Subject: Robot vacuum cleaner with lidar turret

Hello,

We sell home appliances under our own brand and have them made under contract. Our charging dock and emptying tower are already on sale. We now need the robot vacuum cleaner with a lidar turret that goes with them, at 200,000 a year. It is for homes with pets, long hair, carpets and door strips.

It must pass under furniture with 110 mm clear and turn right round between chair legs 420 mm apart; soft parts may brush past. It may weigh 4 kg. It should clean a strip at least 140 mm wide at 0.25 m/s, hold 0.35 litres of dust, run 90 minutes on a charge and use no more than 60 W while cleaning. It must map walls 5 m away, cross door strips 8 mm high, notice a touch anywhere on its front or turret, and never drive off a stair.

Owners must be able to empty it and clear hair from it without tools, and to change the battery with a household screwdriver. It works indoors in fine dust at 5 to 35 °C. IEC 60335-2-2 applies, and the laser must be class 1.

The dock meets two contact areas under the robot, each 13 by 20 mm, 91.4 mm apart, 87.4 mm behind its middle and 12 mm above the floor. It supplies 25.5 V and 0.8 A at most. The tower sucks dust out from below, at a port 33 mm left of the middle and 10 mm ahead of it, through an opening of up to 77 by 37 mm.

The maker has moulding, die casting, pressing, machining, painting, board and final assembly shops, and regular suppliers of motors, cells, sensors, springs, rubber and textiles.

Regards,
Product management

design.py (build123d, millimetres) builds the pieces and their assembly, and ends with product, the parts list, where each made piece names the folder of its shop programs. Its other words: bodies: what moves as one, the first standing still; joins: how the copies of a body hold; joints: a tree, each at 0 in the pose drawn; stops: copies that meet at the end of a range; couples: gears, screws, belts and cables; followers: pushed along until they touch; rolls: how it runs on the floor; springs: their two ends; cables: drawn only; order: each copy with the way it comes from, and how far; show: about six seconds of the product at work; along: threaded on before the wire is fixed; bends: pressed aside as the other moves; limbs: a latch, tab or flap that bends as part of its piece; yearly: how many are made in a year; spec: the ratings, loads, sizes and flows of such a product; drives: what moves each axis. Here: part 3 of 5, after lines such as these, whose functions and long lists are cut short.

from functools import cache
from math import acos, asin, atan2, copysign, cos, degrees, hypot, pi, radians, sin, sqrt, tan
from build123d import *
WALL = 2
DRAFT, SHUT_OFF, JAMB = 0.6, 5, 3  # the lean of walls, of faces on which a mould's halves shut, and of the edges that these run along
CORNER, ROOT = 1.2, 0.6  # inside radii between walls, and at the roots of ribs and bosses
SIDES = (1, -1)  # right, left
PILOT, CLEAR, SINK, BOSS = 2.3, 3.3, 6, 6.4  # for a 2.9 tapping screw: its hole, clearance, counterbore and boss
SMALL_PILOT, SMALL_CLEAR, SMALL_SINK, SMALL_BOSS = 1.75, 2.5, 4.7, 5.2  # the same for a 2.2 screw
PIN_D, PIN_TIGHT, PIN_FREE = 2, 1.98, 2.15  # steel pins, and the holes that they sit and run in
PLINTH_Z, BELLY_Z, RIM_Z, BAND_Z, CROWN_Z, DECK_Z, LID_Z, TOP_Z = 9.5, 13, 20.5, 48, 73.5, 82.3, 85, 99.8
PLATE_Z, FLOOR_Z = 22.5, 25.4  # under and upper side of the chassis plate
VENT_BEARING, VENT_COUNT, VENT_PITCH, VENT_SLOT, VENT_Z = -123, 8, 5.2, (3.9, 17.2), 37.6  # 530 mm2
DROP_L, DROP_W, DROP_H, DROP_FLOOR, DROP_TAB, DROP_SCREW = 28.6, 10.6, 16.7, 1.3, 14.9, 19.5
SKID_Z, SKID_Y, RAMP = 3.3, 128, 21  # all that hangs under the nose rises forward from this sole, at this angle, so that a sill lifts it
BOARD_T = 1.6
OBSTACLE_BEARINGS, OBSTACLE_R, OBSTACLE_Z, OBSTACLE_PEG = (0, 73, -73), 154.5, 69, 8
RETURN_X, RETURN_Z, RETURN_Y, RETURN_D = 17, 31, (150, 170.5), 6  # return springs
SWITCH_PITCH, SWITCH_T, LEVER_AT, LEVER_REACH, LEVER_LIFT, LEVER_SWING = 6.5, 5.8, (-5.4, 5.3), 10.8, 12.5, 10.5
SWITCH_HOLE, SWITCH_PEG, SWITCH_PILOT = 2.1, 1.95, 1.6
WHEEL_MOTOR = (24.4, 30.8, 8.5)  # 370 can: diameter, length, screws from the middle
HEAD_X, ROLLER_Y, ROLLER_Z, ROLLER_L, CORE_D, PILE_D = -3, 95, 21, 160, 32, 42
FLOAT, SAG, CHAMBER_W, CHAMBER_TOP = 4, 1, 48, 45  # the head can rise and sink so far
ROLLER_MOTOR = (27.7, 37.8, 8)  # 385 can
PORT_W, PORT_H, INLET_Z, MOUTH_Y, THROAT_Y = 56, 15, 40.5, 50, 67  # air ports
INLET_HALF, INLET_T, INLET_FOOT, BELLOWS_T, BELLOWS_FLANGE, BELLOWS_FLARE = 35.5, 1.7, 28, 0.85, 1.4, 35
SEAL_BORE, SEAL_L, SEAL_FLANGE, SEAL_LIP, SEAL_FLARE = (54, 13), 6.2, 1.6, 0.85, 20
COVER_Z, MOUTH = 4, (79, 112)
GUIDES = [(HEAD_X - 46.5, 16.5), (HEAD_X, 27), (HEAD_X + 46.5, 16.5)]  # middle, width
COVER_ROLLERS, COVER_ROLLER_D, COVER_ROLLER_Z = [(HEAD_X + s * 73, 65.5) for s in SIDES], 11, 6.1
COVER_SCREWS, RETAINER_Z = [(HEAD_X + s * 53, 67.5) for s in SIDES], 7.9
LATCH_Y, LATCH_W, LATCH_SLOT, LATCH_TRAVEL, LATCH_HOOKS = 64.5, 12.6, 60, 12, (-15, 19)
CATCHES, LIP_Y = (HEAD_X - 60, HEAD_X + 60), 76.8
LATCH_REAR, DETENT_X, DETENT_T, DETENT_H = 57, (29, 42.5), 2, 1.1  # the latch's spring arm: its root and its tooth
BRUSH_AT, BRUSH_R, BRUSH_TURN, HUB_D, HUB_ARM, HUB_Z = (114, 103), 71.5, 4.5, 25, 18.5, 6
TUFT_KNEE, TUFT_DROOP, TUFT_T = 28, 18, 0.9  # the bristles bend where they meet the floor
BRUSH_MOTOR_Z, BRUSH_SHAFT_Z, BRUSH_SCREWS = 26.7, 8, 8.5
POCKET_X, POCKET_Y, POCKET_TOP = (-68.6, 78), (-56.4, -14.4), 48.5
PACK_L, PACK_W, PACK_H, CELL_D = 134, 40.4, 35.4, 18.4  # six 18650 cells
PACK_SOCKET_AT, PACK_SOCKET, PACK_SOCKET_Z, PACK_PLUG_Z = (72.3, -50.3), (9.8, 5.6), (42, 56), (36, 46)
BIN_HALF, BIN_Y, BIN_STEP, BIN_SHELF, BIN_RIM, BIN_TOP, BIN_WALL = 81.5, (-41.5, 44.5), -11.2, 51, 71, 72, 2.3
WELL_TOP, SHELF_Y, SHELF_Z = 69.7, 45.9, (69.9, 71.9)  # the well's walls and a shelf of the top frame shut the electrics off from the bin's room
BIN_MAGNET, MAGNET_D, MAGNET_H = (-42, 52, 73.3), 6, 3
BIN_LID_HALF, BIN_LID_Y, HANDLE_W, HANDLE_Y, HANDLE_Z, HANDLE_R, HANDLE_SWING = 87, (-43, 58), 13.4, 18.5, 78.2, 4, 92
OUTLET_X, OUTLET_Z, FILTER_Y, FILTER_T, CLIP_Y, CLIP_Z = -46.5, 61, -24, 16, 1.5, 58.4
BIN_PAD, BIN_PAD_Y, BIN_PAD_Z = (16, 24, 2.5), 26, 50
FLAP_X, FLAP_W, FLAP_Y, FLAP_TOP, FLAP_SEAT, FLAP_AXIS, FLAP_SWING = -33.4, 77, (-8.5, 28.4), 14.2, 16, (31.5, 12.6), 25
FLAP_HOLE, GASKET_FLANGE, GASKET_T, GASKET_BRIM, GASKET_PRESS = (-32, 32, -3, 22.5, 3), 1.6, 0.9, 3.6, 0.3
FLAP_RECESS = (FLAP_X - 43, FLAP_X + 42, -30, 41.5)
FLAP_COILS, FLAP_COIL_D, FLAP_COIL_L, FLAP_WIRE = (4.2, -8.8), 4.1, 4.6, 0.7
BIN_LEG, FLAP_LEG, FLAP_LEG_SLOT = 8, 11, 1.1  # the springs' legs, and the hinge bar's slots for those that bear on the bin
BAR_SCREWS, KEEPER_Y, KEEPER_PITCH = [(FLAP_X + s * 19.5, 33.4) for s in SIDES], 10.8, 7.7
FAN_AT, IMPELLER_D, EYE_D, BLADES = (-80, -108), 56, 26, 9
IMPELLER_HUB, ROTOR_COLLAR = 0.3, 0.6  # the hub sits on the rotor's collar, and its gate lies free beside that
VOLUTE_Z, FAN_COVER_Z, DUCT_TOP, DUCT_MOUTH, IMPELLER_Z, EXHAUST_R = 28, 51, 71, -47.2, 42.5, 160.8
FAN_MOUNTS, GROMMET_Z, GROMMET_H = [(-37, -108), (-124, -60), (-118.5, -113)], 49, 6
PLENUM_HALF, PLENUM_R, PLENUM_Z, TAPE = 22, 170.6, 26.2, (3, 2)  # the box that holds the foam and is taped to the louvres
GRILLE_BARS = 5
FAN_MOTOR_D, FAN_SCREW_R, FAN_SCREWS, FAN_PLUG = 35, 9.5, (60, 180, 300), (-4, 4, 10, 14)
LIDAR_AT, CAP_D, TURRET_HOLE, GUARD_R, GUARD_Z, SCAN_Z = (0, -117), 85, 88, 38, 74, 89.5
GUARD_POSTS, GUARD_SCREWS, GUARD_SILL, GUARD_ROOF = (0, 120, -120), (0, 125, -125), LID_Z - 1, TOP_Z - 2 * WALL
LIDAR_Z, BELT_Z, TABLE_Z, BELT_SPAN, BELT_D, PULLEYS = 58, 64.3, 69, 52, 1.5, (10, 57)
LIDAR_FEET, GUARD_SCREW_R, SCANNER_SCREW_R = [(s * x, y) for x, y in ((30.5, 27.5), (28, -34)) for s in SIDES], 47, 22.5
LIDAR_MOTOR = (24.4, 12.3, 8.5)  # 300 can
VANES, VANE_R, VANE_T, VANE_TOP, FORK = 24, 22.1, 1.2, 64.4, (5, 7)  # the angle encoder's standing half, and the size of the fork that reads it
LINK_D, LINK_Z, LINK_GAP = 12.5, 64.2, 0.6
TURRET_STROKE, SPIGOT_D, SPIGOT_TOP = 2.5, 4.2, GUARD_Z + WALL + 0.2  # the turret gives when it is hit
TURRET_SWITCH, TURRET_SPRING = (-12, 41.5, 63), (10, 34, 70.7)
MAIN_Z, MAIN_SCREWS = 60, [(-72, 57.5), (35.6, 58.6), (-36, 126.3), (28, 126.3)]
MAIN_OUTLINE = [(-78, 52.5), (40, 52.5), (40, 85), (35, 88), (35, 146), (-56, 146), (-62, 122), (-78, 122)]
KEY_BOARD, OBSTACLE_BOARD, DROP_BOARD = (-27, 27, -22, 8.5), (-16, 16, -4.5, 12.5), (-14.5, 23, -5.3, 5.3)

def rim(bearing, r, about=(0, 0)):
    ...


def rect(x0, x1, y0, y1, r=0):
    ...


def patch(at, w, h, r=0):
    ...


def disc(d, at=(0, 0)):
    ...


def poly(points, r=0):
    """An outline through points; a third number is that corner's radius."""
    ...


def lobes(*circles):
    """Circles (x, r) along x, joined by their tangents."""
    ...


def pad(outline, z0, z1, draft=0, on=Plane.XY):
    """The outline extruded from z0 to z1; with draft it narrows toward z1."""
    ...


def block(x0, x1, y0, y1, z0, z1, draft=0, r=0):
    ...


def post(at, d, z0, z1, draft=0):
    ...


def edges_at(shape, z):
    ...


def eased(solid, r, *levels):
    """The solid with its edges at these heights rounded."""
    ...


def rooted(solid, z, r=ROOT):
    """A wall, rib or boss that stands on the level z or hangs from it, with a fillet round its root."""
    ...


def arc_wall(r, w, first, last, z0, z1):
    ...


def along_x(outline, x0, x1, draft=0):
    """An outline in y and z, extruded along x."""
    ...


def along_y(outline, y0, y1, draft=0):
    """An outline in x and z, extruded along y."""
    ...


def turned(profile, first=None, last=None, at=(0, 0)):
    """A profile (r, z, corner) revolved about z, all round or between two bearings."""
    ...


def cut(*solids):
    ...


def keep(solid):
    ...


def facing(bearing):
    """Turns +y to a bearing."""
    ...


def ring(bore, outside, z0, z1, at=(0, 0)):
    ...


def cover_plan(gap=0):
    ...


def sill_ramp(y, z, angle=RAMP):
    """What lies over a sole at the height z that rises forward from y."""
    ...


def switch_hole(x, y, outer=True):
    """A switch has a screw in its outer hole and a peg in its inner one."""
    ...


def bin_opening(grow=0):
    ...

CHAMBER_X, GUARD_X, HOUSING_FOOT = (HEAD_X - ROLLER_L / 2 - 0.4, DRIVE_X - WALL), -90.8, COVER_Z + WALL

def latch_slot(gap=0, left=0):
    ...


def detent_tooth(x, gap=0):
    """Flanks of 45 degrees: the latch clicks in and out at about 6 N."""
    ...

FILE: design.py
def make_roller_cover():
    top, front = COVER_Z + WALL, ROLLER_Y + CHAMBER_W / 2 - WALL
    sole = lambda lift: sill_ramp(112.6, COVER_Z - 1.4 + lift)  # the front edge lies over the shell's ramps, even when the head has sunk
    with BuildPart() as cover:
        add(pad(cover_plan(), COVER_Z, top))
        cut(block(HEAD_X - ROLLER_L / 2 - 0.3, HEAD_X + ROLLER_L / 2 + 0.5, *MOUTH, 0, top, r=1))
        add(block(HEAD_X - 2.3, HEAD_X + 2.3, MOUTH[0] - 1, MOUTH[1], COVER_Z - 1.4, COVER_Z + 0.4))  # middle rib
        add([block(x - w / 2, x + w / 2, 109, 119, COVER_Z + 0.6, COVER_Z - 1.4, 3, 1.5) for x, w in GUIDES])
        cut(block(-100, 100, 112, 125, 0, top) - sole(0))
        for x, w in GUIDES:  # chevrons on the guides
            cut(*[pad(poly([(x + s * (0.9 + k * 4.4), 117.6), (x + s * (2.7 + k * 4.4), 117.6), (x + s * (7 + k * 4.4), 111), (x + s * (5.2 + k * 4.4), 111)])
                      & rect(x - w / 2 + 1.2, x + w / 2 - 1.2, 100, 120), 0, top) - sole(0.5) for s in SIDES for k in range(3 if w > 20 else 2)])
        skid = poly([(61, COVER_Z + 0.5), (61, COVER_Z), (63, COVER_Z - 2), (78, COVER_Z - 2), (92, COVER_Z), (92, COVER_Z + 0.5)])
        add([along_x(skid, *span) & block(*span, 55, 95, COVER_Z + 0.5, 0, 3) for span in ((-88, -85), (82.5, 86))])  # they lead a sill to the cover's rollers
        cut(*[pad(poly([(79.5, y + 6), (79.5, y + 4.4), (85, y - 1.6), (85, y)]), 0, COVER_Z + 0.5) for y in (101, 104.3, 107.6, 110.9)])
        cut(*[block(x, x + 0.5, 60, LIP_Y, 0, COVER_Z + 0.3) for x in (-88.6, 86.1)], *[block(*span, 59.7, 60.2, 0, COVER_Z + 0.3) for span in ((-88.6, -82), (76, 86.6))])  # seam of the latch's panel
        cut(*[block(x - 10, x + 10, 50, 57, 0, COVER_Z + 0.7) for x in (HEAD_X - 50, HEAD_X + 50)])  # finger grips
        cut(*[block(x - 4.5, x + 4.5, 58.5, 74, 0, COVER_Z + 0.4) for x in (HEAD_X - 40, HEAD_X + 44)])
        cut(block(CHAMBER_X[0] - 0.6, CHAMBER_X[1] + 0.6, LIP_Y - 1.25, LIP_Y + 1.25, 0, COVER_Z + 0.8))
        add([block(CHAMBER_X[0] + 0.6, CHAMBER_X[1] - 0.6, 72.88, 74.4, top, 14.5, DRAFT), block(GUARD_X + 1.6, GUARD_X + 3.3, ROLLER_Y - 8, ROLLER_Y + 8, top, 14, DRAFT)])
        add([along_x(poly([(front - 1.6, top), (front - 0.05, top), (front - 0.05, 10.5), (front + 0.75, 10.5), (front + 0.75, 11), (front - 0.5, 13.2), (front - 1.45, 13.2)]), x - 5, x + 5) for x in CATCHES])
        add([*[post(at, 8.4, top, RETAINER_Z) for at in COVER_SCREWS], *[pad(patch(at, 23, 6), top, RETAINER_Z) for at in COVER_ROLLERS],
             block(-45, 46, LATCH_REAR - 2.6, LATCH_REAR - 0.2, top, RETAINER_Z), block(-45, 40, 72.2, 73.2, top, RETAINER_Z)])
        cut(*[pad(detent_tooth(DETENT_X[1] - travel, 0.05), top, RETAINER_Z) for travel in (0, LATCH_TRAVEL)])  # notches: locked, and open
        cut(pad(latch_slot(), 0, top), *[post(at, SINK, 0, top + 0.3) for at in COVER_SCREWS])
        cut(*[post(at, CLEAR, 0, 10) for at in COVER_SCREWS], *[pad(patch(at, 12.6, COVER_ROLLER_D + 1, 2), 0, 10) for at in COVER_ROLLERS])
        cut(*[along_x(rect(y - 1.03, y + 1.03, COVER_ROLLER_Z - 1.02, 12, 1), x - 10.1, x + 10.1) for x, y in COVER_ROLLERS],
            *[pad(patch(at, 17, 1.4), 0, COVER_ROLLER_Z) for at in COVER_ROLLERS])
    return cover.part


LATCH_FLOOR = COVER_Z + WALL + 0.05


def make_latch():
    floor, rear = LATCH_FLOOR, ROLLER_Y - CHAMBER_W / 2
    middle = HEAD_X + LATCH_TRAVEL / 2
    with BuildPart() as latch:
        add([pad(latch_slot(0.2, LATCH_TRAVEL - 0.2), COVER_Z, floor), block(-35, DETENT_X[1] + 2, LATCH_REAR, 72, floor, RETAINER_Z - 0.2, r=0.5)])
        cut(block(DETENT_X[0], 50, LATCH_REAR + DETENT_T, LATCH_REAR + DETENT_T + 1.6, 0, 10, r=0.75), block(40, 50, LATCH_REAR + DETENT_T + 1, 80, 0, 10))
        add(pad(detent_tooth(DETENT_X[1]), floor, RETAINER_Z - 0.2))
        cut(*[pad(patch((middle + s * 6.3, LATCH_Y), 10, 9, 1.5), COVER_Z, floor) for s in SIDES])
        add([along_x(poly([(rear - 7.4, floor + 1), (rear - 4.9, floor + 1), (rear - 5, 15.1), (rear - 1, 15.1), (rear - 1, 17), (rear - 7.3, 17, 1)]), x - 3, x + 3)
             & block(x - 3, x + 3, 0, rear, floor + 1, 17, 1) for x in LATCH_HOOKS])
    return latch.part


def make_latch_retainer():
    with BuildPart() as plate:
        add(block(HEAD_X - 84.5, HEAD_X + 84.5, 57.5, 72.7, RETAINER_Z, RETAINER_Z + 1.8, r=1) - block(-100, CHAMBER_X[0] + 0.4, 70.6, 80, 0, 20) - block(CHAMBER_X[1] - 0.4, 100, 70.6, 80, 0, 20))
        add(block(COVER_SCREWS[1][0], COVER_SCREWS[0][0], 58, 59.4, RETAINER_Z + 1, 13.5, DRAFT))  # stiffens it
        add([*[post(at, 6.2, RETAINER_Z, 16.2, 1) for at in COVER_SCREWS], *[pad(patch(at, 19.6, 1.9), RETAINER_Z, COVER_ROLLER_Z + 1.03) for at in COVER_ROLLERS]])
        cut(*[pad(patch(at, 12.6, COVER_ROLLER_D + 0.2, 2), 0, 20) for at in COVER_ROLLERS], *[post(at, PILOT + 0.1, RETAINER_Z, 17, DRAFT) for at in COVER_SCREWS])
        cut(*[block(x - 3.3 - LATCH_TRAVEL, x + 3.3, 63.2, 70.4, 0, 20) for x in LATCH_HOOKS])
    return plate.part


def make_cover_roller():
    r = COVER_ROLLER_D / 2
    side = [(PIN_FREE / 2, 6.1), (2.3, 6.1), (2.4, 1), (r - 1.7, 1), (r - 1.6, 5.7), (r - 0.1, 5.7, 1), (r, 0.6)]
    with BuildPart() as roller:
        add(turned([*side, (r - 0.4, 0), *[(p[0], -p[1], *p[2:]) for p in side[::-1]]]))
    return roller.part


LIP_SECTION = [(-1.2, 0), (-1.2, -1), (-0.5, -1.4), (-0.5, -4.2), (0.5, -4.2), (0.5, -1.4), (1.2, -1), (1.2, 0)]
LIP_L = ROLLER_L + 1


def make_floor_lip():
    with BuildPart() as lip:
        add(along_x(poly(LIP_SECTION), -LIP_L / 2, LIP_L / 2))
    return lip.part


def make_port_seal():
    """A flange with a thin flared lip, which splays on the bin and is drawn tight by the suction."""
    bore = lambda t: patch((0, 0), SEAL_BORE[0] + 2 * t, SEAL_BORE[1] + 2 * t, 4 + t)
    with BuildPart() as seal:
        add([pad(patch((0, 0), PORT_W + 4.4, PORT_H + 4.4, 2), 0, SEAL_FLANGE), pad(bore(SEAL_LIP), SEAL_FLANGE, SEAL_L, -SEAL_FLARE)])
        cut(pad(bore(0), 0, SEAL_FLANGE), pad(bore(0), SEAL_FLANGE, SEAL_L, -SEAL_FLARE))
    return seal.part


def make_inlet_plate():
    """It stands in two slots of the chassis and carries the bin's seal, whose friction so never reaches the floating head."""
    with BuildPart() as plate:
        add(pad(rect(-INLET_HALF, INLET_HALF, INLET_FOOT - INLET_Z, WELL_TOP - INLET_Z, 1) - patch((0, 0), PORT_W, PORT_H, 2), 0, INLET_T))
    return plate.part


BELLOWS_L = THROAT_Y - MOUTH_Y - INLET_T


def bellows_fold(t):
    """The air's way through the bellows, grown by t."""
    bore = patch((0, 0), PORT_W + 2 * t, PORT_H + 2 * t, 2 + t)
    return pad(bore, BELLOWS_FLANGE, BELLOWS_L / 2, -BELLOWS_FLARE) + pad(bore, BELLOWS_L - BELLOWS_FLANGE, BELLOWS_L / 2, -BELLOWS_FLARE)


def make_inlet_bellows():
    """One thin fold between two flanges: about 0.7 N for each millimetre that the head rises."""
    flange = patch((0, 0), PORT_W + 3.4, PORT_H + 3.4, 3.7) - patch((0, 0), PORT_W, PORT_H, 2)
    with BuildPart() as bellows:
        add(bellows_fold(BELLOWS_T / cos(radians(BELLOWS_FLARE))))
        cut(bellows_fold(0))
        add([pad(flange, z, z + BELLOWS_FLANGE) for z in (0, BELLOWS_L - BELLOWS_FLANGE)])
    return bellows.part


# Side brush
def brush_flat(gap=0):
    return disc(4 + 2 * gap) & rect(-3, 3, -3, 1.5 + gap)


TUFT_PLACE, HUB_ARMS = Location((TUFT_KNEE, 0, 0.1 + TUFT_T / 2), (0, TUFT_DROOP, 0)), [Rot(0, 0, a) for a in range(0, 360, 120)]


def tuft_slots():
    return [arm * TUFT_PLACE * along_y(poly([(-21.7, -0.5), (-8, -0.5), (-11, 9), (-25, 9)]), -1.53, 1.53) for arm in HUB_ARMS]


def make_brush_hub():
    with BuildPart() as hub:
        add(turned([(0, HUB_Z - 2.4), (4.6, HUB_Z - 2.4), (6, HUB_Z - 1), (HUB_D / 2, HUB_Z + 0.6, 1), (HUB_D / 2, HUB_Z + 3), (4, HUB_Z + 3), (3.85, RIM_Z + 0.3), (0, RIM_Z + 0.3)]))
        for arm in HUB_ARMS:
            add([arm * block(3, 13, -5, 5, HUB_Z + 3, HUB_Z - 2, 8, 2.5), arm * block(10, HUB_ARM, -2.8, 2.8, HUB_Z + 3, SKID_Z + 0.1, 1, 0.8)])
        cut(*tuft_slots(), *[arm * block(HUB_ARM - 3.5, HUB_ARM + 1, -1.53, 1.53, 0, HUB_Z) for arm in HUB_ARMS])
        cut(pad(brush_flat(0.04), BRUSH_SHAFT_Z, BRUSH_SHAFT_Z + 2.5), pad(brush_flat(0.04), BRUSH_SHAFT_Z + 2.5, 30, -DRAFT),
            post((0, 0), 2.2, 0, 30), post((0, 0), 4.6, 0, BRUSH_SHAFT_Z - WALL))
    return hub.part


def make_tuft():
    reach, fan = BRUSH_R - TUFT_KNEE, [(-0.2, -2)]
    for k in range(-3, 4):
        tip = reach - 0.5 * abs(k)
        fan += [(tip, 1.7 * k - 0.4), (tip, 1.7 * k + 0.4), (reach * 0.2, 0.8 * (k + 0.5))]
    with BuildPart() as tuft:
        add(TUFT_PLACE * pad(poly([(-21.5, -1.5), (-9, -1.5), (0.1, -1.95), (0.1, 1.95), (-9, 1.5), (-21.5, 1.5)]), -TUFT_T / 2, TUFT_T / 2))
        add(Pos(TUFT_KNEE, 0) * pad(poly([*fan[:-1], (-0.2, 2)]), 0.1, 0.1 + TUFT_T))
    return tuft.part


FELT = (4, 8.6, 2)


def make_felt_washer():
    with BuildPart() as washer:
        add(ring(*FELT[:2], 0, FELT[2]))
    return washer.part


# Dust bin
def bin_body():
    """The bin as a solid: it steps over the battery, and its floor is set back round the flap."""
    body = block(-BIN_HALF, BIN_HALF, *BIN_Y, PLINTH_Z, BIN_RIM, -DRAFT, 4)
    step = eased(block(-100, 100, -60, BIN_STEP, 0, BIN_SHELF, DRAFT), CORNER, BIN_SHELF)
    recess = eased(block(*FLAP_RECESS, PLINTH_Z - 1, FLAP_SEAT, 3, 2), CORNER, FLAP_SEAT)
    lead_ins = [along_x(poly([(y - s * 1.2, z), (y + s, z), (y + s, z + 2.2)]), -100, 100) for s, y, z in ((1, BIN_Y[1], PLINTH_Z), (-1, BIN_Y[0] - 0.7, BIN_SHELF))]  # for the seals' lips
    return body - step - recess - lead_ins


def bin_room():
    """Its floor has three levels: the shelf, the flap's seat and the sump. A groove cores out the rim beside the flap."""
    half, rear, front = BIN_HALF - BIN_WALL, BIN_STEP + BIN_WALL, BIN_Y[1] - BIN_WALL
    levels = [(-half, half, BIN_Y[0] + BIN_WALL, BIN_SHELF), (-half, half, rear, FLAP_SEAT), (FLAP_RECESS[1] + BIN_WALL, half, rear, PLINTH_Z)]
    rooms = [eased(block(-half, FLAP_RECESS[0] - 1.6, rear + 2, front - 2, PLINTH_Z + BIN_WALL, FLAP_SEAT + 2 * BIN_WALL, -DRAFT), 0.5, PLINTH_Z + BIN_WALL)]
    for left, right, back, under in levels:
        lean = (under - PLINTH_Z) * tan(radians(DRAFT))
        room = block(left - lean, right + lean, back - lean, front + lean, under + BIN_WALL, BIN_RIM, -DRAFT, 4 - BIN_WALL + lean)
        rooms.append(eased(room, CORNER, under + BIN_WALL))
    return Part() + rooms


def bin_ports():
    return [along_y(patch((HEAD_X, INLET_Z), *SEAL_BORE, 4), 41, 90), along_y(patch((OUTLET_X, OUTLET_Z), *SEAL_BORE, 4), -38.5, -90)]


def barb_flanks(side):
    """A barb and the land above it widen toward the bin's rim."""
    return block(side * BIN_HALF, side * (BIN_HALF + 3), CLIP_Y - 3.4, CLIP_Y + 3.4, CLIP_Z, BIN_RIM, -JAMB)


def bin_barb(side):
    section = ((0, CLIP_Z), (1.7, CLIP_Z), (1.7, CLIP_Z + 0.7), (0.72, CLIP_Z + 3), (0.67, BIN_RIM), (0, BIN_RIM))
    return along_y(poly([(side * (BIN_HALF + x), z) for x, z in section]), CLIP_Y - 5, CLIP_Y + 5) & barb_flanks(side)


def make_bin():
    with BuildPart() as box:
        add(bin_body())
        cut(bin_room())
        add([post(at, SMALL_BOSS, FLAP_SEAT + 1, FLAP_SEAT + 8.6, 1) for at in BAR_SCREWS] + [bin_barb(s) for s in SIDES])
        add([block(FLAP_X + s * 13, FLAP_X + s * 15.5, FLAP_AXIS[0] - 1.2, FLAP_AXIS[0] + 1.2, FLAP_SEAT, FLAP_AXIS[1] + 1.3) for s in SIDES])  # they close the flap's bearings
        add([block(s * 76, s * (BIN_HALF - 0.8), y - 0.7, y + 0.7, BIN_SHELF + 1, BIN_RIM - 1, DRAFT) for s in SIDES for y in (FILTER_Y - FILTER_T / 2 - 0.8, FILTER_Y + FILTER_T / 2 + 0.8)])
        cut(*bin_ports(), Pos(FLAP_X, 0) * pad(rect(*FLAP_HOLE), 0, FLAP_SEAT + 3), *[post(at, SMALL_PILOT, 0, FLAP_SEAT + 7.4) for at in BAR_SCREWS])
    return box.part


def island(t):
    """The raised part of the bin's lid, inside its handle, shrunk by t."""
    side, inner, shoulder = BIN_LID_HALF - (t and 6.9), BIN_LID_HALF - HANDLE_W - 0.3 - t, HANDLE_Y - HANDLE_R - 0.05 - t
    rear, front = BIN_LID_Y[0] + 1.3 * t, BIN_LID_Y[1] - 12.6 - 1.2 * t
    plan = poly([(s * x, y, r) for s in SIDES for x, y, r in [(side, rear, 9 - 3 * t), (side, shoulder, 0.7 * t), (inner, shoulder, 0.7 * t), (inner, front, 4 - t)][::s]])
    scoop = along_x(poly([(25 - t, 90), (25 - t, DECK_Z - 1 - t), (34, BIN_TOP + 3.6 - t, 14), (46, BIN_TOP + 2.4 - t), (60, BIN_TOP + 2.4 - t), (60, 90)]), -70, 70)
    scoop &= pad(poly([(-40 - t, 20), (40 + t, 20), (52 + t, 50), (-52 - t, 50)]), BIN_TOP - 1, 90, -25)
    roof = DECK_Z - 0.1 - t
    raised = pad(plan, BIN_TOP, roof, DRAFT)
    if t:
        room = (eased(raised, WALL / 2, roof) - scoop).solid()
        return room.fillet(0.8, edges_at(room, roof).filter_by(lambda edge: abs(edge.center().X) < 60 and edge.center().Y > 20))  # round the scoop
    cove = rooted(raised & block(-100, 100, -100, 100, BIN_TOP + WALL, 100), BIN_TOP + WALL, ROOT) & block(0.5 - side, side - 0.5, shoulder - 1, 100, 0, 100)  # on the flange
    return raised + cove - scoop


def handle_pins(d, x0=68):
    return [along_x(disc(d, (HANDLE_Y, HANDLE_Z)), s * x0, s * 120) for s in SIDES]


def clip_windows():
    return [block(s * BIN_HALF, s * 120, CLIP_Y - 3.8, CLIP_Y + 3.8, CLIP_Z - 0.05, CLIP_Z + 3.4) for s in SIDES]


def clip_notches():
    return [block(s * (BIN_HALF + 2.45), s * 120, CLIP_Y - 7, 12, BIN_TOP, DECK_Z - 2.1) for s in SIDES]


def make_bin_lid():
    with BuildPart() as lid:
        add([pad(bin_opening(), BIN_TOP, BIN_TOP + WALL) & block(-100, 100, HANDLE_Y - HANDLE_R - 1, 100, 0, 100), island(0)])
        cut(island(WALL), *clip_notches(), *[eased(block(s * 82.2, s * 85, -35, CLIP_Y - 9, BIN_TOP, DECK_Z - 2.1, DRAFT, 1.2), WALL / 2, DECK_Z - 2.1) for s in SIDES])
        add([rooted(block(-81, 81, FILTER_Y - 0.8, FILTER_Y + 0.8, DECK_Z - 0.1 - WALL, BIN_TOP, DRAFT), DECK_Z - 0.1 - WALL),  # closes the way over the filter
             *[block(s * 67, s * 72, HANDLE_Y - 2.4, HANDLE_Y + 2.4, DECK_Z - 1.5, HANDLE_Z - 2.4, DRAFT) for s in SIDES],
             *[block(s * (BIN_HALF + 0.75), s * (BIN_HALF + 2.45), CLIP_Y - 6, CLIP_Y + 6, BIN_TOP, CLIP_Z - 3.4, DRAFT) for s in SIDES]])  # a finger lifts these clips
        add(post(BIN_MAGNET[:2], MAGNET_D + 2.3, BIN_TOP + 1, BIN_MAGNET[2] + MAGNET_H / 2, 1))
        cut(post(BIN_MAGNET[:2], MAGNET_D + 0.1, BIN_MAGNET[2], DECK_Z))  # under the handle; the main board's Hall sensor so knows that the bin is home
        cut(*handle_pins(PIN_FREE), *clip_windows(), block(4, 72.5, FILTER_Y - 2.4, FILTER_Y + 1.4, DECK_Z - 1, DECK_Z))
    return lid.part


def handle_plan(t=0):
    return bin_opening(-t) - rect(HANDLE_W - BIN_LID_HALF - t, BIN_LID_HALF - HANDLE_W + t, -60, BIN_LID_Y[1] - 12.3 + t, 4.3 + t)


def make_bin_handle():
    with BuildPart() as handle:
        add([pad(handle_plan() & rect(-100, 100, HANDLE_Y, 100), HANDLE_Z, HANDLE_Z + s * HANDLE_R, DRAFT) for s in SIDES])
        add([along_x(disc(2 * HANDLE_R, (HANDLE_Y, HANDLE_Z)), s * (BIN_LID_HALF - HANDLE_W + 0.1), s * (BIN_LID_HALF - 0.1)) for s in SIDES])
        roof = HANDLE_Z + HANDLE_R - WALL
        cut(eased(pad(handle_plan(1.8) & rect(-100, 100, HANDLE_Y + HANDLE_R, 100), HANDLE_Z - HANDLE_R, roof, DRAFT), WALL / 2, roof), *handle_pins(PIN_TIGHT))
    return handle.part


LID_GASKET, LID_GASKET_HOLE, LID_GASKET_T = (-82.1, 82.1, -42.1, 45.1, 4.6), (-79, 79, -39, 42, 1.5), 1.5


def make_lid_gasket():
    with BuildPart() as gasket:
        add(pad(rect(*LID_GASKET) - rect(*LID_GASKET_HOLE), 0, LID_GASKET_T))
    return gasket.part


def make_bin_pad():
    with BuildPart() as foam:
        add(pad(patch((0, 0), *BIN_PAD[:2], 1), 0, BIN_PAD[2]))
    return foam.part


INLET_FLAP_W, INLET_FLAP_L, INLET_FLAP_T, INLET_FLAP_STRIP, INLET_FLAP_Z = 60, 17.5, 0.5, 6, 48.5


def make_inlet_flap():
    """A rubber sheet, glued to the bin by the strip above its fold. It is drawn as the fan's air holds it open; without that it hangs shut."""
    half = INLET_FLAP_W / 2
    with BuildPart() as sheet:
        add(block(-half, half, -INLET_FLAP_T, 0, 0, INLET_FLAP_STRIP))
        add(Rot(-40, 0, 0) * block(-half, half, -INLET_FLAP_T, 0, 0, -INLET_FLAP_L))
    return sheet.part


FILTER_SQUEEZE, FILTER_RIM, PLEATS = 0.5, 2, 39
FILTER_HALF, FILTER_H, PLEAT_HALF = BIN_HALF - BIN_WALL + 1.2, BIN_TOP - BIN_SHELF - BIN_WALL + 2 * FILTER_SQUEEZE, 78


def make_filter():
    with BuildPart() as pleats:
        add(block(-PLEAT_HALF, PLEAT_HALF, -FILTER_T / 2, FILTER_T / 2, FILTER_RIM, FILTER_H - FILTER_RIM))
        for s in SIDES:
            folds = [(PLEAT_HALF * (k / PLEATS - 1), s * (FILTER_T / 2 - 1 - (FILTER_T - 3) * ((k + (s > 0)) % 2))) for k in range(2 * PLEATS + 1)]
            cut(pad(poly([(-PLEAT_HALF, s * FILTER_T), *folds, (PLEAT_HALF, s * FILTER_T)]), 0, FILTER_H))
    return pleats.part


def make_filter_frame():
    """It is squeezed between the bin's walls, and between its shelf and the lid's rib; the lid's gasket bears on its shoulders."""
    with BuildPart() as frame:
        outline = poly([(s * FILTER_HALF, z, r) for s in SIDES for z, r in ((0, CORNER + FILTER_SQUEEZE), (FILTER_H, 0))[::s]])
        add(along_y(outline - rect(-PLEAT_HALF, PLEAT_HALF, FILTER_RIM, FILTER_H - FILTER_RIM), -FILTER_T / 2, FILTER_T / 2))
        cut(*[block(s * (LID_GASKET_HOLE[1] + 0.3), s * 90, -FILTER_T, FILTER_T, FILTER_H - LID_GASKET_T - 0.1, 30) for s in SIDES])
    return frame.part


def flap_plan(inset=0):
    x0, x1 = FLAP_X - FLAP_W / 2 + inset, FLAP_X + FLAP_W / 2 - inset
    return poly([(x0, FLAP_Y[0] + inset, 6 - inset), (x1, FLAP_Y[0] + inset, 6 - inset), (x1, FLAP_Y[1] - inset, 0.5), (x0, FLAP_Y[1] - inset, 0.5)])


def flap_pegs(gap=0):
    return [along_x(disc(2.4 + 2 * gap, FLAP_AXIS), FLAP_X + s * 4, FLAP_X + s * (15.5 + gap)) for s in SIDES]


def make_flap():
    face, ribs = FLAP_AXIS[1], FLAP_AXIS[1] - 1.4
    bars = [((-8, -8), (-8, 0)), ((0, -8), (0, 0)), ((-6, 21), (-6, 28)), ((-19.5, 20), (-19.5, 28)), ((-24.5, -8), (-24.5, 19)), ((-31.5, -8), (-31.5, 15)),
            ((-24.5, 0.5), (-14, 0.5)), ((-24.5, 10.8), (-14, 10.8)), ((-24.5, 19.5), (-14, 21)), ((-38, 11.5), (-24.5, 19.5)), ((-38, 4.5), (-24.5, 12)), ((-38, -2), (-24.5, 5)), ((-35, -7), (-24.5, -2))]
    with BuildPart() as flap:
        add(pad(flap_plan(), face, FLAP_TOP))
        add([post((FLAP_X + s * 20, FLAP_HOLE[2] - 0.8), 1.6, FLAP_TOP, FLAP_SEAT - GASKET_T, 3) for s in SIDES])  # they stop it on the gasket's flange
        with BuildSketch(Plane.XY.offset(ribs)):
            for s in SIDES:
                for (xa, ya), (xb, yb) in bars:
                    with Locations((FLAP_X + s * (xa + xb) / 2, (ya + yb) / 2)):
                        Rectangle(hypot(xb - xa, yb - ya), 1.2, rotation=degrees(atan2(yb - ya, s * (xb - xa))))
            add([flap_plan() - flap_plan(1.2), patch((FLAP_X, KEEPER_Y), 28.4, 22.2, 1)])
            add(flap_plan(), mode=Mode.INTERSECT)
        extrude(amount=face - ribs)
        add([*flap_pegs(), *[block(FLAP_X + s * 9, FLAP_X + s * 12.6, FLAP_Y[1] - 1, FLAP_AXIS[0], face - 1.2, face + 1.2) for s in SIDES],
             *[post((FLAP_X + s * KEEPER_PITCH / 2, KEEPER_Y), KEEPER_HOLE - 0.15, ribs, ribs - 1.2) for s in SIDES]])
    return flap.part


def make_flap_gasket():
    """A flange that lies on z = 0, and a thin brim, which about 0.9 N bend to the shut flap and the suction then draws tight."""
    x0, x1, y0, y1, r = FLAP_HOLE
    plan = lambda t: rect(x0 - t, x1 + t, y0 - t, y1 + t, r + t)
    drop = FLAP_SEAT - GASKET_T - FLAP_TOP + GASKET_PRESS
    flare = degrees(atan2(GASKET_BRIM, drop))
    with BuildPart() as gasket:
        add(pad(plan(GASKET_FLANGE), 0, -drop - GASKET_T, -flare))
        keep(pad(plan(GASKET_FLANGE + GASKET_BRIM - 0.05), 1, -5))
        cut(pad(plan(GASKET_FLANGE), -GASKET_T, -drop - GASKET_T, -flare), pad(plan(0), 0, -5))
    return gasket.part


KEEPER, KEEPER_HOLE = (13, 5.4, 0.8), 2.5


def make_keeper():
    with BuildPart() as keeper:
        with BuildSketch():
            SlotOverall(*KEEPER[:2])
            with GridLocations(KEEPER_PITCH, 0, 2, 1):
                Circle(KEEPER_HOLE / 2, mode=Mode.SUBTRACT)
        extrude(amount=KEEPER[2])
    return keeper.part


BAR_Z = 10.2


def flap_groove():
    y, z = FLAP_AXIS
    return along_x(rect(y - 1.3, y + 1.3, z - 1.3, 20, 1.25), FLAP_X - 15.7, FLAP_X + 15.7)


def leg_slots():
    """Each holds a leg of a flap spring, and so keeps its coil on the peg."""
    return [pad(patch((FLAP_X + x + FLAP_WIRE / 2, 35), FLAP_LEG_SLOT, 10), FLAP_AXIS[1] + 1.3, FLAP_SEAT, -JAMB) for x in FLAP_COILS]


def make_hinge_bar():
    with BuildPart() as bar:
        add(block(FLAP_X - 37.7, FLAP_X + 37.7, FLAP_Y[1] + 0.72, 37.4, FLAP_SEAT, BAR_Z, 1, 0.6))
        cut(block(FLAP_X - 12.8, FLAP_X + 12.8, 20, FLAP_AXIS[0] + 2.3, FLAP_SEAT, 0, -1), flap_groove())
        cut(*leg_slots())
        cut(*[post(at, SMALL_SINK + 0.3, BAR_Z + 1.9, BAR_Z, -1) for at in BAR_SCREWS], *[post((FLAP_X + k * 32, 35), 1.6, 0, BAR_Z + 1) for k in (-1, 0, 1)])
        cut(*[post(at, SMALL_CLEAR, 20, BAR_Z, -DRAFT) for at in BAR_SCREWS], *[block(FLAP_X + s * 24, FLAP_X + s * 36, 30.6, 35.8, BAR_Z + 2.2, 20, -1) for s in SIDES])
    return bar.part


FLAP_LEGS = [(FLAP_WIRE / 2, BIN_LEG, FLAP_SEAT - FLAP_AXIS[1] - FLAP_WIRE / 2), (FLAP_COIL_L - FLAP_WIRE / 2, -FLAP_LEG, (FLAP_WIRE - FLAP_COIL_D) / 2)]  # their tips


def make_flap_spring():
    """A coil on the flap's peg, along x, with one leg against the bin and one under the flap."""
    r = (FLAP_COIL_D - FLAP_WIRE) / 2
    with BuildPart() as spring:
        add(along_x(disc(FLAP_COIL_D) - disc(FLAP_COIL_D - 2 * FLAP_WIRE), 0, FLAP_COIL_L))
        for x, y, z in FLAP_LEGS:
            root = Vector(x, -0.4 if z > 0 else 0, copysign(r - 0.05, z))
            add(Solid.make_cylinder(FLAP_WIRE / 2 - 0.02, (Vector(x, y, z) - root).length, Plane(root, z_dir=Vector(x, y, z) - root)))
    return spring.part


# Fan
def volute_plan(t=0, reach=EXHAUST_R):
    """A spiral that widens counter-clockwise and runs out toward the vent, grown by t."""
    spiral = [rim(90 - a, IMPELLER_D / 2 + 1.5 + (a - 150) / 40 + t, FAN_AT) for a in range(150, 451, 30)]
    with BuildSketch() as plan:
        with BuildLine():
            for k in range(0, 10, 2):
                ThreePointArc(*spiral[k:k + 3])
            Polyline(spiral[-1], (-170, spiral[-1][1]), (-170, spiral[0][1] - 14), spiral[0])
        make_face()
        add(facing(VENT_BEARING) * rect(-100, 100, reach, 250), mode=Mode.SUBTRACT)
    return plan.sketch


def volute_outside():
    return volute_plan() + volute_plan(1.8) + (poly([(-100, -90), (-170, -104), (-170, -111.5), (-100, -96)]) - facing(VENT_BEARING) * rect(-100, 100, EXHAUST_R, 250))


def plenum_plan():
    return facing(VENT_BEARING) * rect(-PLENUM_HALF - 1.8, PLENUM_HALF + 1.8, EXHAUST_R - 1.8, 190) & disc(2 * PLENUM_R)


def volute_room():
    plenum = block(-PLENUM_HALF, PLENUM_HALF, 150, 175, FAN_COVER_Z, VOLUTE_Z, JAMB) & block(-50, 50, EXHAUST_R - 0.2, 190, FAN_COVER_Z, VOLUTE_Z, DRAFT)
    return eased(pad(volute_plan(0, EXHAUST_R + 2), FAN_COVER_Z, VOLUTE_Z + WALL, DRAFT), WALL / 2, VOLUTE_Z + WALL) + facing(VENT_BEARING) * plenum


def fan_screws_at():
    return [rim(a, FAN_SCREW_R, FAN_AT) for a in FAN_SCREWS]


def make_volute():
    with BuildPart() as volute:
        add([pad(volute_outside(), FAN_COVER_Z, VOLUTE_Z, DRAFT), pad(plenum_plan(), FAN_COVER_Z, PLENUM_Z, DRAFT)])
        cut(volute_room(), *[post(at, 2.2, 0, 40) for at in fan_screws_at()], post(FAN_AT, 6.1, 0, 40), Pos(*FAN_AT) * block(*[v + g for v, g in zip(FAN_PLUG, (-0.2, 0.2, -0.2, 0.2))], 0, 40))
    return volute.part


def duct_plan(inset=0):
    x, y, half = *FAN_AT, PORT_W / 2 + 1.8 - inset
    return poly([(OUTLET_X + half, DUCT_MOUTH), (OUTLET_X + half, -58 + inset / 2, 5), (x + 20 - inset, -84 + inset / 2, 8), (x + 20 - inset, y - 20 + inset, 19.5 - inset),
                 (x - 20 + inset, y - 20 + inset, 19.5 - inset), (x - 20 + inset, -74 - inset / 2, 8), (OUTLET_X - half, -53 - inset / 2, 3), (OUTLET_X - half, DUCT_MOUTH)])


def make_fan_cover():
    top = FAN_COVER_Z + WALL
    with BuildPart() as cover:
        with BuildSketch(Plane.XY.offset(FAN_COVER_Z)):
            add([volute_outside(), plenum_plan(), duct_plan()])
            for at in FAN_MOUNTS:
                reach = Vector(*at) - Vector(*FAN_AT)
                add(Location(FAN_AT, (0, 0, degrees(atan2(reach.Y, reach.X)))) * lobes((20, 10), (reach.length, 5.6)))
            add([disc(EYE_D, FAN_AT), *[disc(6, at) for at in FAN_MOUNTS]], mode=Mode.SUBTRACT)
        extrude(amount=WALL)
        add(pad((duct_plan(1.9) - duct_plan(3)) & rect(-150, 0, -150, -60), top, top + 1))  # sets the duct
    return cover.part


def duct_room():
    plan = duct_plan(1.8) + rect(OUTLET_X - PORT_W / 2, OUTLET_X + PORT_W / 2, DUCT_MOUTH - 2, DUCT_MOUTH + 3)
    return eased(pad(plan, FAN_COVER_Z + WALL, DUCT_TOP - WALL, JAMB), WALL / 2, DUCT_TOP - WALL)


def make_fan_duct():
    with BuildPart() as duct:
        add(pad(duct_plan(), FAN_COVER_Z + WALL, DUCT_TOP, DRAFT))
        fillet(edges_at(duct, DUCT_TOP).sort_by(Axis.Y)[:-1], WALL + ROOT)
        cut(duct_room())
        bars = [OUTLET_X + PORT_W * ((k + 1) / (GRILLE_BARS + 1) - 0.5) for k in range(GRILLE_BARS)]
        add([block(x - 0.75, x + 0.75, DUCT_MOUTH - 4.5, DUCT_MOUTH - 0.4, DUCT_TOP - 1, FAN_COVER_Z + WALL, DRAFT) for x in bars])  # gaps of 8 keep fingers from the impeller
    return duct.part


def make_impeller():
    r = IMPELLER_D / 2
    with BuildPart() as impeller:
        add(turned([(1.484, -IMPELLER_HUB), (4, -IMPELLER_HUB), (4, 0), (r, 0), (r, 1.6), (7, 1.6), (3.6, 3), (3, 7), (1.484, 7)]))
        with BuildSketch() as blade:  # it leans back from the way it turns
            with BuildLine():
                ThreePointArc(rim(90, 12.5), rim(122, 19), rim(146, r - 0.3))
                Line(rim(146, r - 0.3), rim(150, r - 0.3))
                ThreePointArc(rim(150, r - 0.3), rim(127.5, 19), rim(98, 12.5))
                Line(rim(98, 12.5), rim(90, 12.5))
            make_face()
        vane = rooted(pad(blade.sketch, 1.6, FAN_COVER_Z - IMPELLER_Z - 0.7, DRAFT), 1.6) & post((0, 0), IMPELLER_D - 0.2, 0, 20, DRAFT)
        with PolarLocations(0, BLADES):
            add(vane)
    return impeller.part


FOAM = (2 * PLENUM_HALF - 0.4, FAN_COVER_Z - VOLUTE_Z, 8)


def foam_corners():
    """The foam narrows toward the plenum's floor, as its walls do."""
    half, high = FOAM[0] / 2, FOAM[1]
    return [(s * x, y, 1) for s in SIDES for x, y in ((half - high * tan(radians(JAMB)), high / 2), (half, -high / 2))[::s]]

def make_exhaust_foam():
    with BuildPart() as foam:
        add(pad(poly(foam_corners()), 0, FOAM[2]))
    return foam.part


PACK_PAD = (120, 14, 2.5)


def make_battery_pad():
    with BuildPart() as foam:
        add(pad(patch((0, 0), *PACK_PAD[:2], 1), 0, PACK_PAD[2]))
    return foam.part


# Lidar and turret, about the lidar's axis
def make_lidar_base():
    top, posts, (x, y, z) = LIDAR_Z + WALL, [rim(a, GUARD_SCREW_R) for a in GUARD_SCREWS], TURRET_SPRING
    with BuildPart() as base:
        with BuildSketch(Plane.XY.offset(LIDAR_Z)):
            Circle(33)
            for at in LIDAR_FEET + posts:
                add(Rot(0, 0, degrees(atan2(at[1], at[0]))) * lobes((22, 10), (hypot(*at), 4.5)))
            add([lobes((15, 20), (BELT_SPAN, 13.5)), rect(-20, 16, 20, 48, 3)])
        extrude(amount=WALL)
        shoulder = [(16.1, top + 0.3, 0.5), (15, top + 0.3, 0.5), (15, top + 1), (14.1, top + 1), (14.1, top, ROOT), (13, top)]  # with a round relief at the bearing's corner
        add(turned([(13, top - 1), (19, top - 1), (19, top), (18, top, 0.8), (17.9, top + 8), (16.3, top + 8), (16.12, top + 7.6), *shoulder]))
        add([rooted(post((0, 0), 15.6, top, top + 4, 1), top), *[rooted(post(at, 7, top, GUARD_Z, DRAFT), top) for at in posts], *[post(at, SPIGOT_D, GUARD_Z, SPIGOT_TOP) for at in posts]])
        pitch = 360 / VANES  # the first vane is half as wide as the others, and marks straight ahead
        add([arc_wall(VANE_R + VANE_T / 2, VANE_T, k * pitch, (k + (0.5 if k else 0.25)) * pitch, top, VANE_TOP) for k in range(VANES)])
        add(block(x - 4.8, x + 4.8, y - 1.8, y + 13, top, GUARD_Z - 0.4, DRAFT) - block(x - 3.2, x + 3.2, y, y + 20, top, GUARD_Z, -DRAFT))  # the spring's cradle
        add(block(x - 0.7, x + 0.7, y - 0.5, y + 13, top, z - RETURN_D / 2 - 0.1, DRAFT))
        add([*[post(switch_hole(*TURRET_SWITCH[:2], outer), 4.4, top, TURRET_SWITCH[2], 1) for outer in (True, False)],
             post(switch_hole(*TURRET_SWITCH[:2], False), SWITCH_PEG, TURRET_SWITCH[2], TURRET_SWITCH[2] + 3)])
        cut(post((0, 0), LINK_D + 0.16, 0, 90), post((BELT_SPAN, 0), 6.1, 0, 90), *[post((BELT_SPAN, s * LIDAR_MOTOR[2]), 2.2, 0, 90) for s in SIDES],
            *[post(at, CLEAR, 0, 90) for at in LIDAR_FEET], *[post(at, SMALL_PILOT, SPIGOT_TOP, GUARD_Z - 4.4) for at in posts], post(switch_hole(*TURRET_SWITCH[:2]), SWITCH_PILOT, 0, 90))
        cut(*[post(at, 3.6, LIDAR_Z, GUARD_Z - 6.2, 1) for at in posts])
    return base.part


def belt_groove(d):
    """A vee that puts the belt's middle on the diameter d."""
    floor = d / 2 - BELT_D / 2 - 0.02
    return [(floor + 1.9, BELT_Z - 1.6), (floor, BELT_Z - 0.5), (floor, BELT_Z + 0.5), (floor + 1.9, BELT_Z + 1.6)]


def scanner_screws_at():
    return [rim(a, SCANNER_SCREW_R) for a in (60, 180, 300)]


def make_turntable():
    groove, top, foot = belt_groove(PULLEYS[1]), TABLE_Z + WALL, LIDAR_Z + WALL + 1
    outside = groove[0][0]
    shoulder = [(9.93, foot + 7.7, 0.5), (11.05, foot + 7.7, 0.5), (11.05, foot + 7), (11.8, foot + 7), (11.8, TABLE_Z, ROOT)]  # with a round relief at the bearing's corner
    with BuildPart() as table:
        add(turned([(2.56, TABLE_Z), (8.3, TABLE_Z, 0.8), (8.4, foot), (9.7, foot), (9.91, foot + 0.4), *shoulder,
                    (26.3, TABLE_Z, 0.8), (26.4, foot + 0.7), (outside, foot + 0.7), *groove, (outside, BELT_Z + 2.1), (outside - 1, BELT_Z + 2.8), (outside - 1, TABLE_Z),
                    (30, TABLE_Z), (30, top), (2.56, top)]))
        add([post(at, SMALL_BOSS, TABLE_Z, TABLE_Z - 4, 1) for at in scanner_screws_at()])
        cut(*[post(at, SMALL_PILOT, 0, 90) for at in scanner_screws_at()], pad(patch((0, VANE_R), FORK[0] + 0.6, FORK[1] + 0.6, 0.3), TABLE_Z - 1, top))  # window for the scanner's fork
    return table.part


def make_lidar_pulley():
    groove = belt_groove(PULLEYS[0])
    with BuildPart() as pulley:
        add(turned([(0.97, BELT_Z - 3.6), (2.6, BELT_Z - 3.6), (2.6, BELT_Z - 2.5), (groove[0][0], BELT_Z - 2.5), *groove, (groove[0][0], BELT_Z + 2.5), (0.97, BELT_Z + 2.5)]))
    return pulley.part


def guard_room():
    """It leans more from the windows' sills up."""
    sill = GUARD_R - (GUARD_SILL - GUARD_Z) * tan(radians(1))
    return turned([(0, GUARD_Z), (GUARD_R, GUARD_Z), (sill, GUARD_SILL), (sill - (GUARD_ROOF - GUARD_SILL) * tan(radians(JAMB)), GUARD_ROOF), (0, GUARD_ROOF)])


def make_turret_guard():
    """It slides back on the base's three spigots: one finger presses the switch, the other its spring, and a buffer then meets the top frame."""
    wall = eased(post((0, 0), 2 * GUARD_R + 3.8, GUARD_Z, TOP_Z - WALL, 1), CORNER, TOP_Z - WALL)
    slot = lambda a, d, more: Pos(*rim(a, GUARD_SCREW_R)) * rect(-d / 2, d / 2, -d / 2 + 0.08, d / 2 + TURRET_STROKE + more, d / 2 - 0.15)
    seat, tip = TURRET_SPRING[1] + RETURN_Y[1] - RETURN_Y[0], TURRET_SWITCH[0] + LEVER_AT[0] + 10
    face = TURRET_SWITCH[1] + LEVER_AT[1] + 0.55 + TURRET_STROKE
    with BuildPart() as guard:
        with BuildSketch(Plane.XY.offset(GUARD_Z)):
            Circle(TURRET_HOLE / 2 + 1.5)
            add([*[slot(a, SPIGOT_D + 4.4, 0) for a in GUARD_SCREWS], rect(-12, 16, 35, seat + 2.5, 2)])
            add([slot(a, SPIGOT_D + 0.2, 0.3) for a in GUARD_SCREWS], mode=Mode.SUBTRACT)
        extrude(amount=WALL)
        add([rooted(wall & post((0, 0), 100, GUARD_Z + WALL, GUARD_SILL), GUARD_Z + WALL, WALL / 2), post((0, 0), 2 * GUARD_R - 2, GUARD_ROOF, TOP_Z - WALL),
             *[wall & facing(a) * block(-2.2, 2.2, 30, 45, GUARD_Z, 100, 1) for a in GUARD_POSTS]])
        add([block(s * 1.6, s * 3.2, -GUARD_R, TURRET_STROKE - sqrt((TURRET_HOLE / 2) ** 2 - 3.2 ** 2), GUARD_Z + WALL, DECK_Z - 1, DRAFT) for s in SIDES])
        cut(guard_room())
        add([facing(a) * block(-1.8, 1.8, GUARD_R - 3.6, GUARD_R + 0.7, GUARD_ROOF + 0.5, GUARD_Z, DRAFT) for a in GUARD_POSTS])  # ribs behind the posts take a knock on the cap
        add([block(tip - 1.7, tip, face, face + 4, GUARD_Z, TURRET_SWITCH[2] + 1.5, DRAFT),
             block(TURRET_SPRING[0] - 3.5, TURRET_SPRING[0] + 3.5, seat, seat + 1.8, GUARD_Z, TURRET_SPRING[2] - 3.5, DRAFT)])
    return guard.part


def make_turret_cap():
    r, skirt = CAP_D / 2, 93
    notch = lambda half, slope: poly([(-half - slope, skirt - 1), (-half, skirt + 2, 1), (half, skirt + 2, 1), (half + slope, skirt - 1)])
    with BuildPart() as cap:
        add(turned([(0, TOP_Z - WALL), (GUARD_R + 1.6, TOP_Z - WALL, WALL / 2), (GUARD_R + 1.7, skirt), (r - 1.2, skirt, 0.5), (r, TOP_Z - 1.2), (r - 1.2, TOP_Z), (0, TOP_Z)]))
        cut(ring(CAP_D - 6, CAP_D - 5, TOP_Z - 0.3, TOP_Z))  # line inside the rim
        cut(along_y(notch(17, 4), 20, 50), along_x(poly([(-50, skirt - 1), (-50, skirt + 2), (-7, skirt + 2, 1), (-2.5, skirt - 1)]), -50, 50))
    return cap.part


# Bare boards
def board(outline, holes, d):
    with BuildPart() as laminate:
        add(pad(outline - [disc(d, at) for at in holes] if holes else outline, 0, BOARD_T))
    return laminate.part


def make_main_board():
    return board(poly(MAIN_OUTLINE), MAIN_SCREWS, 3.2)


def make_key_board():
    return board(rect(*KEY_BOARD), [], 0)


def make_obstacle_board():
    return board(rect(*OBSTACLE_BOARD) - disc(2.1, (0, OBSTACLE_PEG)), [(0, 0)], 3.2)


def make_drop_board():
    return board(rect(*DROP_BOARD), [(DROP_SCREW, 0)], 2.7)


# Bought parts
def pan_screw(d, length, head, high, point):
    tip = [(0.1 * d, -length), (d / 2, 0.8 * d - length)] if point else [(0.38 * d, -length), (d / 2, 0.12 * d - length)]
    with BuildPart() as screw:
        add(turned([(0, -length), *tip, (d / 2, 0), (head / 2, 0), (head / 2, 0.55 * high), (0.33 * head, high), (0, high)]))
        cut(*[Rot(0, 0, a) * block(-0.27 * head, 0.27 * head, -0.06 * head, 0.06 * head, 0.45 * high, high) for a in (0, 90)])
    return screw.part


def make_tapping_screw(d, length):
    return pan_screw(d, length, *{2.9: (5.5, 2.4), 2.2: (4.2, 1.83), 2: (3.8, 1.66)}[d], True)


def make_machine_screw(d, length):
    return pan_screw(d, length, *{2: (4, 1.6), 2.5: (5, 2.1), 3: (5.6, 2.4)}[d], False)


def make_pin(d, length):
    with BuildPart() as pin:
        add(post((0, 0), d, 0, length))
        chamfer(pin.edges().filter_by(GeomType.CIRCLE), d / 10)
    return pin.part


def make_ring(bore, outside, width):
    with BuildPart() as part:
        add(ring(bore, outside, 0, width))
    return part.part


def make_magnet():
    with BuildPart() as disc_magnet:
        add(post((0, 0), MAGNET_D, 0, MAGNET_H))
    return disc_magnet.part


def can(size, boss, shaft, thread, tabs):
    """A brushed motor with its front on z = 0 and its screws along y."""
    d, length, screws = size
    with BuildPart() as motor:
        add(turned([(0, -length), (d / 2 - 0.5, -length), (d / 2 - 0.5, 3 - length), (d / 2, 3 - length), (d / 2, 0, 0.9), (boss / 2, 0), (boss / 2, 1.6), (0, 1.6)]))
        if tabs:
            add([post((0, 0), boss, -length, -length - 2), *[pad(patch((s * d / 3, 0), 0.4, 2.6), -length, -length - tabs) for s in SIDES]])
        cut(post((0, 0), shaft + 0.04, 2, -3 if tabs else -length), *[post((0, s * screws), thread, 0, -4) for s in SIDES])
    return motor.part


def make_wheel_motor():
    return can(WHEEL_MOTOR, 6.4, 2, 2.5, 0)


def make_wheel_motor_shaft():
    with BuildPart() as shaft:
        add(post((0, 0), 2, -WHEEL_MOTOR[1] - 5.8, 8))
    return shaft.part


def make_encoder_board():
    with BuildPart() as encoder:
        add(pad(rect(-6.2, 12, -6.2, 6.2, 5) - disc(3), -1.4, 0))
        add([pad(patch((9, 0), 4, 9), -1.4, -6), *[pad(patch((0, s * 5.2), 2.6, 1.2), -1.4, -2.3) for s in SIDES]])  # plug, and two Hall sensors
    return encoder.part


def make_roller_motor():
    return can(ROLLER_MOTOR, 10, 2.3, 2.5, 5)


def make_lidar_motor():
    return can(LIDAR_MOTOR, 6, 2, 2, 2.5)


def make_shaft(d, length):
    with BuildPart() as shaft:
        add(post((0, 0), d, -2.9, length))
    return shaft.part


def make_brush_motor():
    with BuildPart() as motor:
        add(turned([(0, -2.5), (3.5, -2.5), (3.5, 0), (12.5, 0), (12.5, 21), (12.2, 21), (12.2, 39, 0.8), (3, 39), (3, 40.5), (0, 40.5)]))
        add([pad(patch((0, s * 8), 2.6, 0.4), 39, 42) for s in SIDES])
        cut(post((0, 0), 4.04, -3, 6), *[post((s * BRUSH_SCREWS, 0), 3, 0, 5) for s in SIDES])
    return motor.part


def make_brush_shaft():
    with BuildPart() as shaft:
        add([post((0, 0), 4, PLATE_Z - 1.5, BRUSH_MOTOR_Z + 5.9), pad(brush_flat(), BRUSH_SHAFT_Z, PLATE_Z - 1.5)])
        cut(post((0, 0), 2, BRUSH_SHAFT_Z, BRUSH_SHAFT_Z + 6))
    return shaft.part


def make_fan_stator():
    r = FAN_MOTOR_D / 2
    with BuildPart() as stator:
        add([turned([(1.52, -2), (3, -2), (3, 0), (r, 0), (r, 2.6), (r - 3, 2.6), (r - 3, 9.4), (1.52, 9.4)]), block(*FAN_PLUG, 0, -4.3)])
        cut(*[post(rim(a, FAN_SCREW_R), 2, 0, 3.5) for a in FAN_SCREWS])
    return stator.part


def make_fan_rotor():
    r, top = FAN_MOTOR_D / 2 - 0.2, IMPELLER_Z - IMPELLER_HUB - ROTOR_COLLAR - VOLUTE_Z - WALL
    with BuildPart() as rotor:
        add(turned([(0, -1.9), (1.5, -1.9), (1.5, 9.5), (3, 9.5), (3, 10.2), (r - 2.5, 10.2), (r - 2.5, 3), (r, 3), (r, top, 1), (2.2, top), (2.2, top + ROTOR_COLLAR),
                    (1.5, top + ROTOR_COLLAR), (1.5, top + 8), (0, top + 8)]))
    return rotor.part


def make_grommet():
    with BuildPart() as grommet:
        add(turned([(2, 0), (4.5, 0), (4.5, WALL), (3, WALL), (3, 2 * WALL), (4.5, 2 * WALL), (4.5, GROMMET_H), (2, GROMMET_H)]))
    return grommet.part


def make_scanner():
    foot, top = TABLE_Z + WALL, TOP_Z - 2 * WALL - 1.2
    with BuildPart() as head:
        add(turned([(0, foot + 8), (3, foot + 8), (3, foot), (30, foot), (30, top, 2), (0, top)]))
        cut(*[facing(a) * along_y(disc(d, (0, SCAN_Z - 0.5)), 26, 32) for a, d in ((-28, 6), (28, 8))])  # laser and lens
        add(pad(patch((0, VANE_R), *FORK), foot, VANE_TOP - 2.4) - pad(patch((0, VANE_R), 10, 3), 0, VANE_TOP + 1.1))  # light barrier, astride the base's vanes
        cut(*[post(at, 5, foot + 1.5, top) for at in scanner_screws_at()], *[post(at, SMALL_CLEAR, foot, top) for at in scanner_screws_at()])
    return head.part


def make_link_stator():
    with BuildPart() as stator:
        add(post((0, 0), LINK_D, LIDAR_Z - 5, LINK_Z))
    return stator.part


def make_link_rotor():
    with BuildPart() as rotor:
        add([post((0, 0), LINK_D, LINK_Z + LINK_GAP, TABLE_Z), post((0, 0), 5, TABLE_Z, TABLE_Z + WALL)])
    return rotor.part


def make_belt():
    (r1, r2), span = (PULLEYS[1] / 2, PULLEYS[0] / 2), BELT_SPAN
    a = asin((r1 - r2) / span)
    first, second = (r1 * sin(a), r1 * cos(a)), (span + r2 * sin(a), r2 * cos(a))
    with BuildPart() as belt:
        with BuildLine() as middle:
            Line(first, second)
            ThreePointArc(second, (span + r2, 0), (second[0], -second[1]))
            Line((second[0], -second[1]), (first[0], -first[1]))
            ThreePointArc((first[0], -first[1]), (-r1, 0), first)
        with BuildSketch(Plane(origin=(*first, 0), z_dir=(cos(a), -sin(a), 0))):
            Circle(BELT_D / 2)
        sweep(path=middle.wire())
    return belt.part


def make_battery():
    r = CELL_D / 2 + 0.5
    with BuildPart() as pack:
        add(along_x(disc(2 * r, (PACK_W / 2 - r, r)) + disc(2 * r, (r - PACK_W / 2, r)) + disc(2 * r, (0, PACK_H - r))
                    + poly([(-12, 1.5), (12, 1.5), (17.5, 14), (7, PACK_H - 5), (-7, PACK_H - 5), (-17.5, 14)]), -PACK_L / 2, PACK_L / 2))
    return pack.part


def make_pack_socket():
    """It snaps into the pocket's roof, with its mouth down."""
    w, h = PACK_SOCKET
    with BuildPart() as socket:
        add([pad(patch((0, 0), w, h), *PACK_SOCKET_Z), pad(patch((0, 0), w, h + 2.4), POCKET_TOP - 1, POCKET_TOP)])
        add([along_y(poly([(s * x, POCKET_TOP + WALL + z) for x, z in ((w / 2 - 0.2, 0.05), (w / 2 + 0.55, 0.05), (w / 2, 3), (w / 2 - 0.2, 3))]), -1.5, 1.5) for s in SIDES])
        cut(pad(patch((0, 0), w - 1.2, h - 1.4), PACK_SOCKET_Z[0], PACK_PLUG_Z[1]))
    return socket.part


def make_pack_plug():
    with BuildPart() as plug:
        add(pad(patch((0, 0), PACK_SOCKET[0] - 1.18, PACK_SOCKET[1] - 1.38), *PACK_PLUG_Z))
    return plug.part


def make_switch():
    with BuildPart() as case:
        add([block(-6.4, 6.4, -1.5, 5, 0, SWITCH_T, r=0.4), *[block(x - 0.25, x + 0.25, -5, -1.5, 2.3, 3.5) for x in (-5.08, 0, 5.08)]])
        add([post(LEVER_AT, 1.9, z, z + 1.25) for z in (0, SWITCH_T - 1.25)])  # eyes of the lever
        cut(*[post((s * SWITCH_PITCH / 2, 0), SWITCH_HOLE, 0, SWITCH_T) for s in SIDES], post(LEVER_AT, 1.24, 1.25, SWITCH_T - 1.25), post(LEVER_AT, 0.84, 0, SWITCH_T))
    return case.part


def make_switch_lever():
    with BuildPart() as lever:
        add(Location(LEVER_AT, (0, 0, LEVER_LIFT)) * pad(disc(1.2) + rect(0, LEVER_REACH, -0.15, 0.15), 1.3, SWITCH_T - 1.3))
        add(post(LEVER_AT, 0.8, 0.1, SWITCH_T - 0.1))
    return lever.part
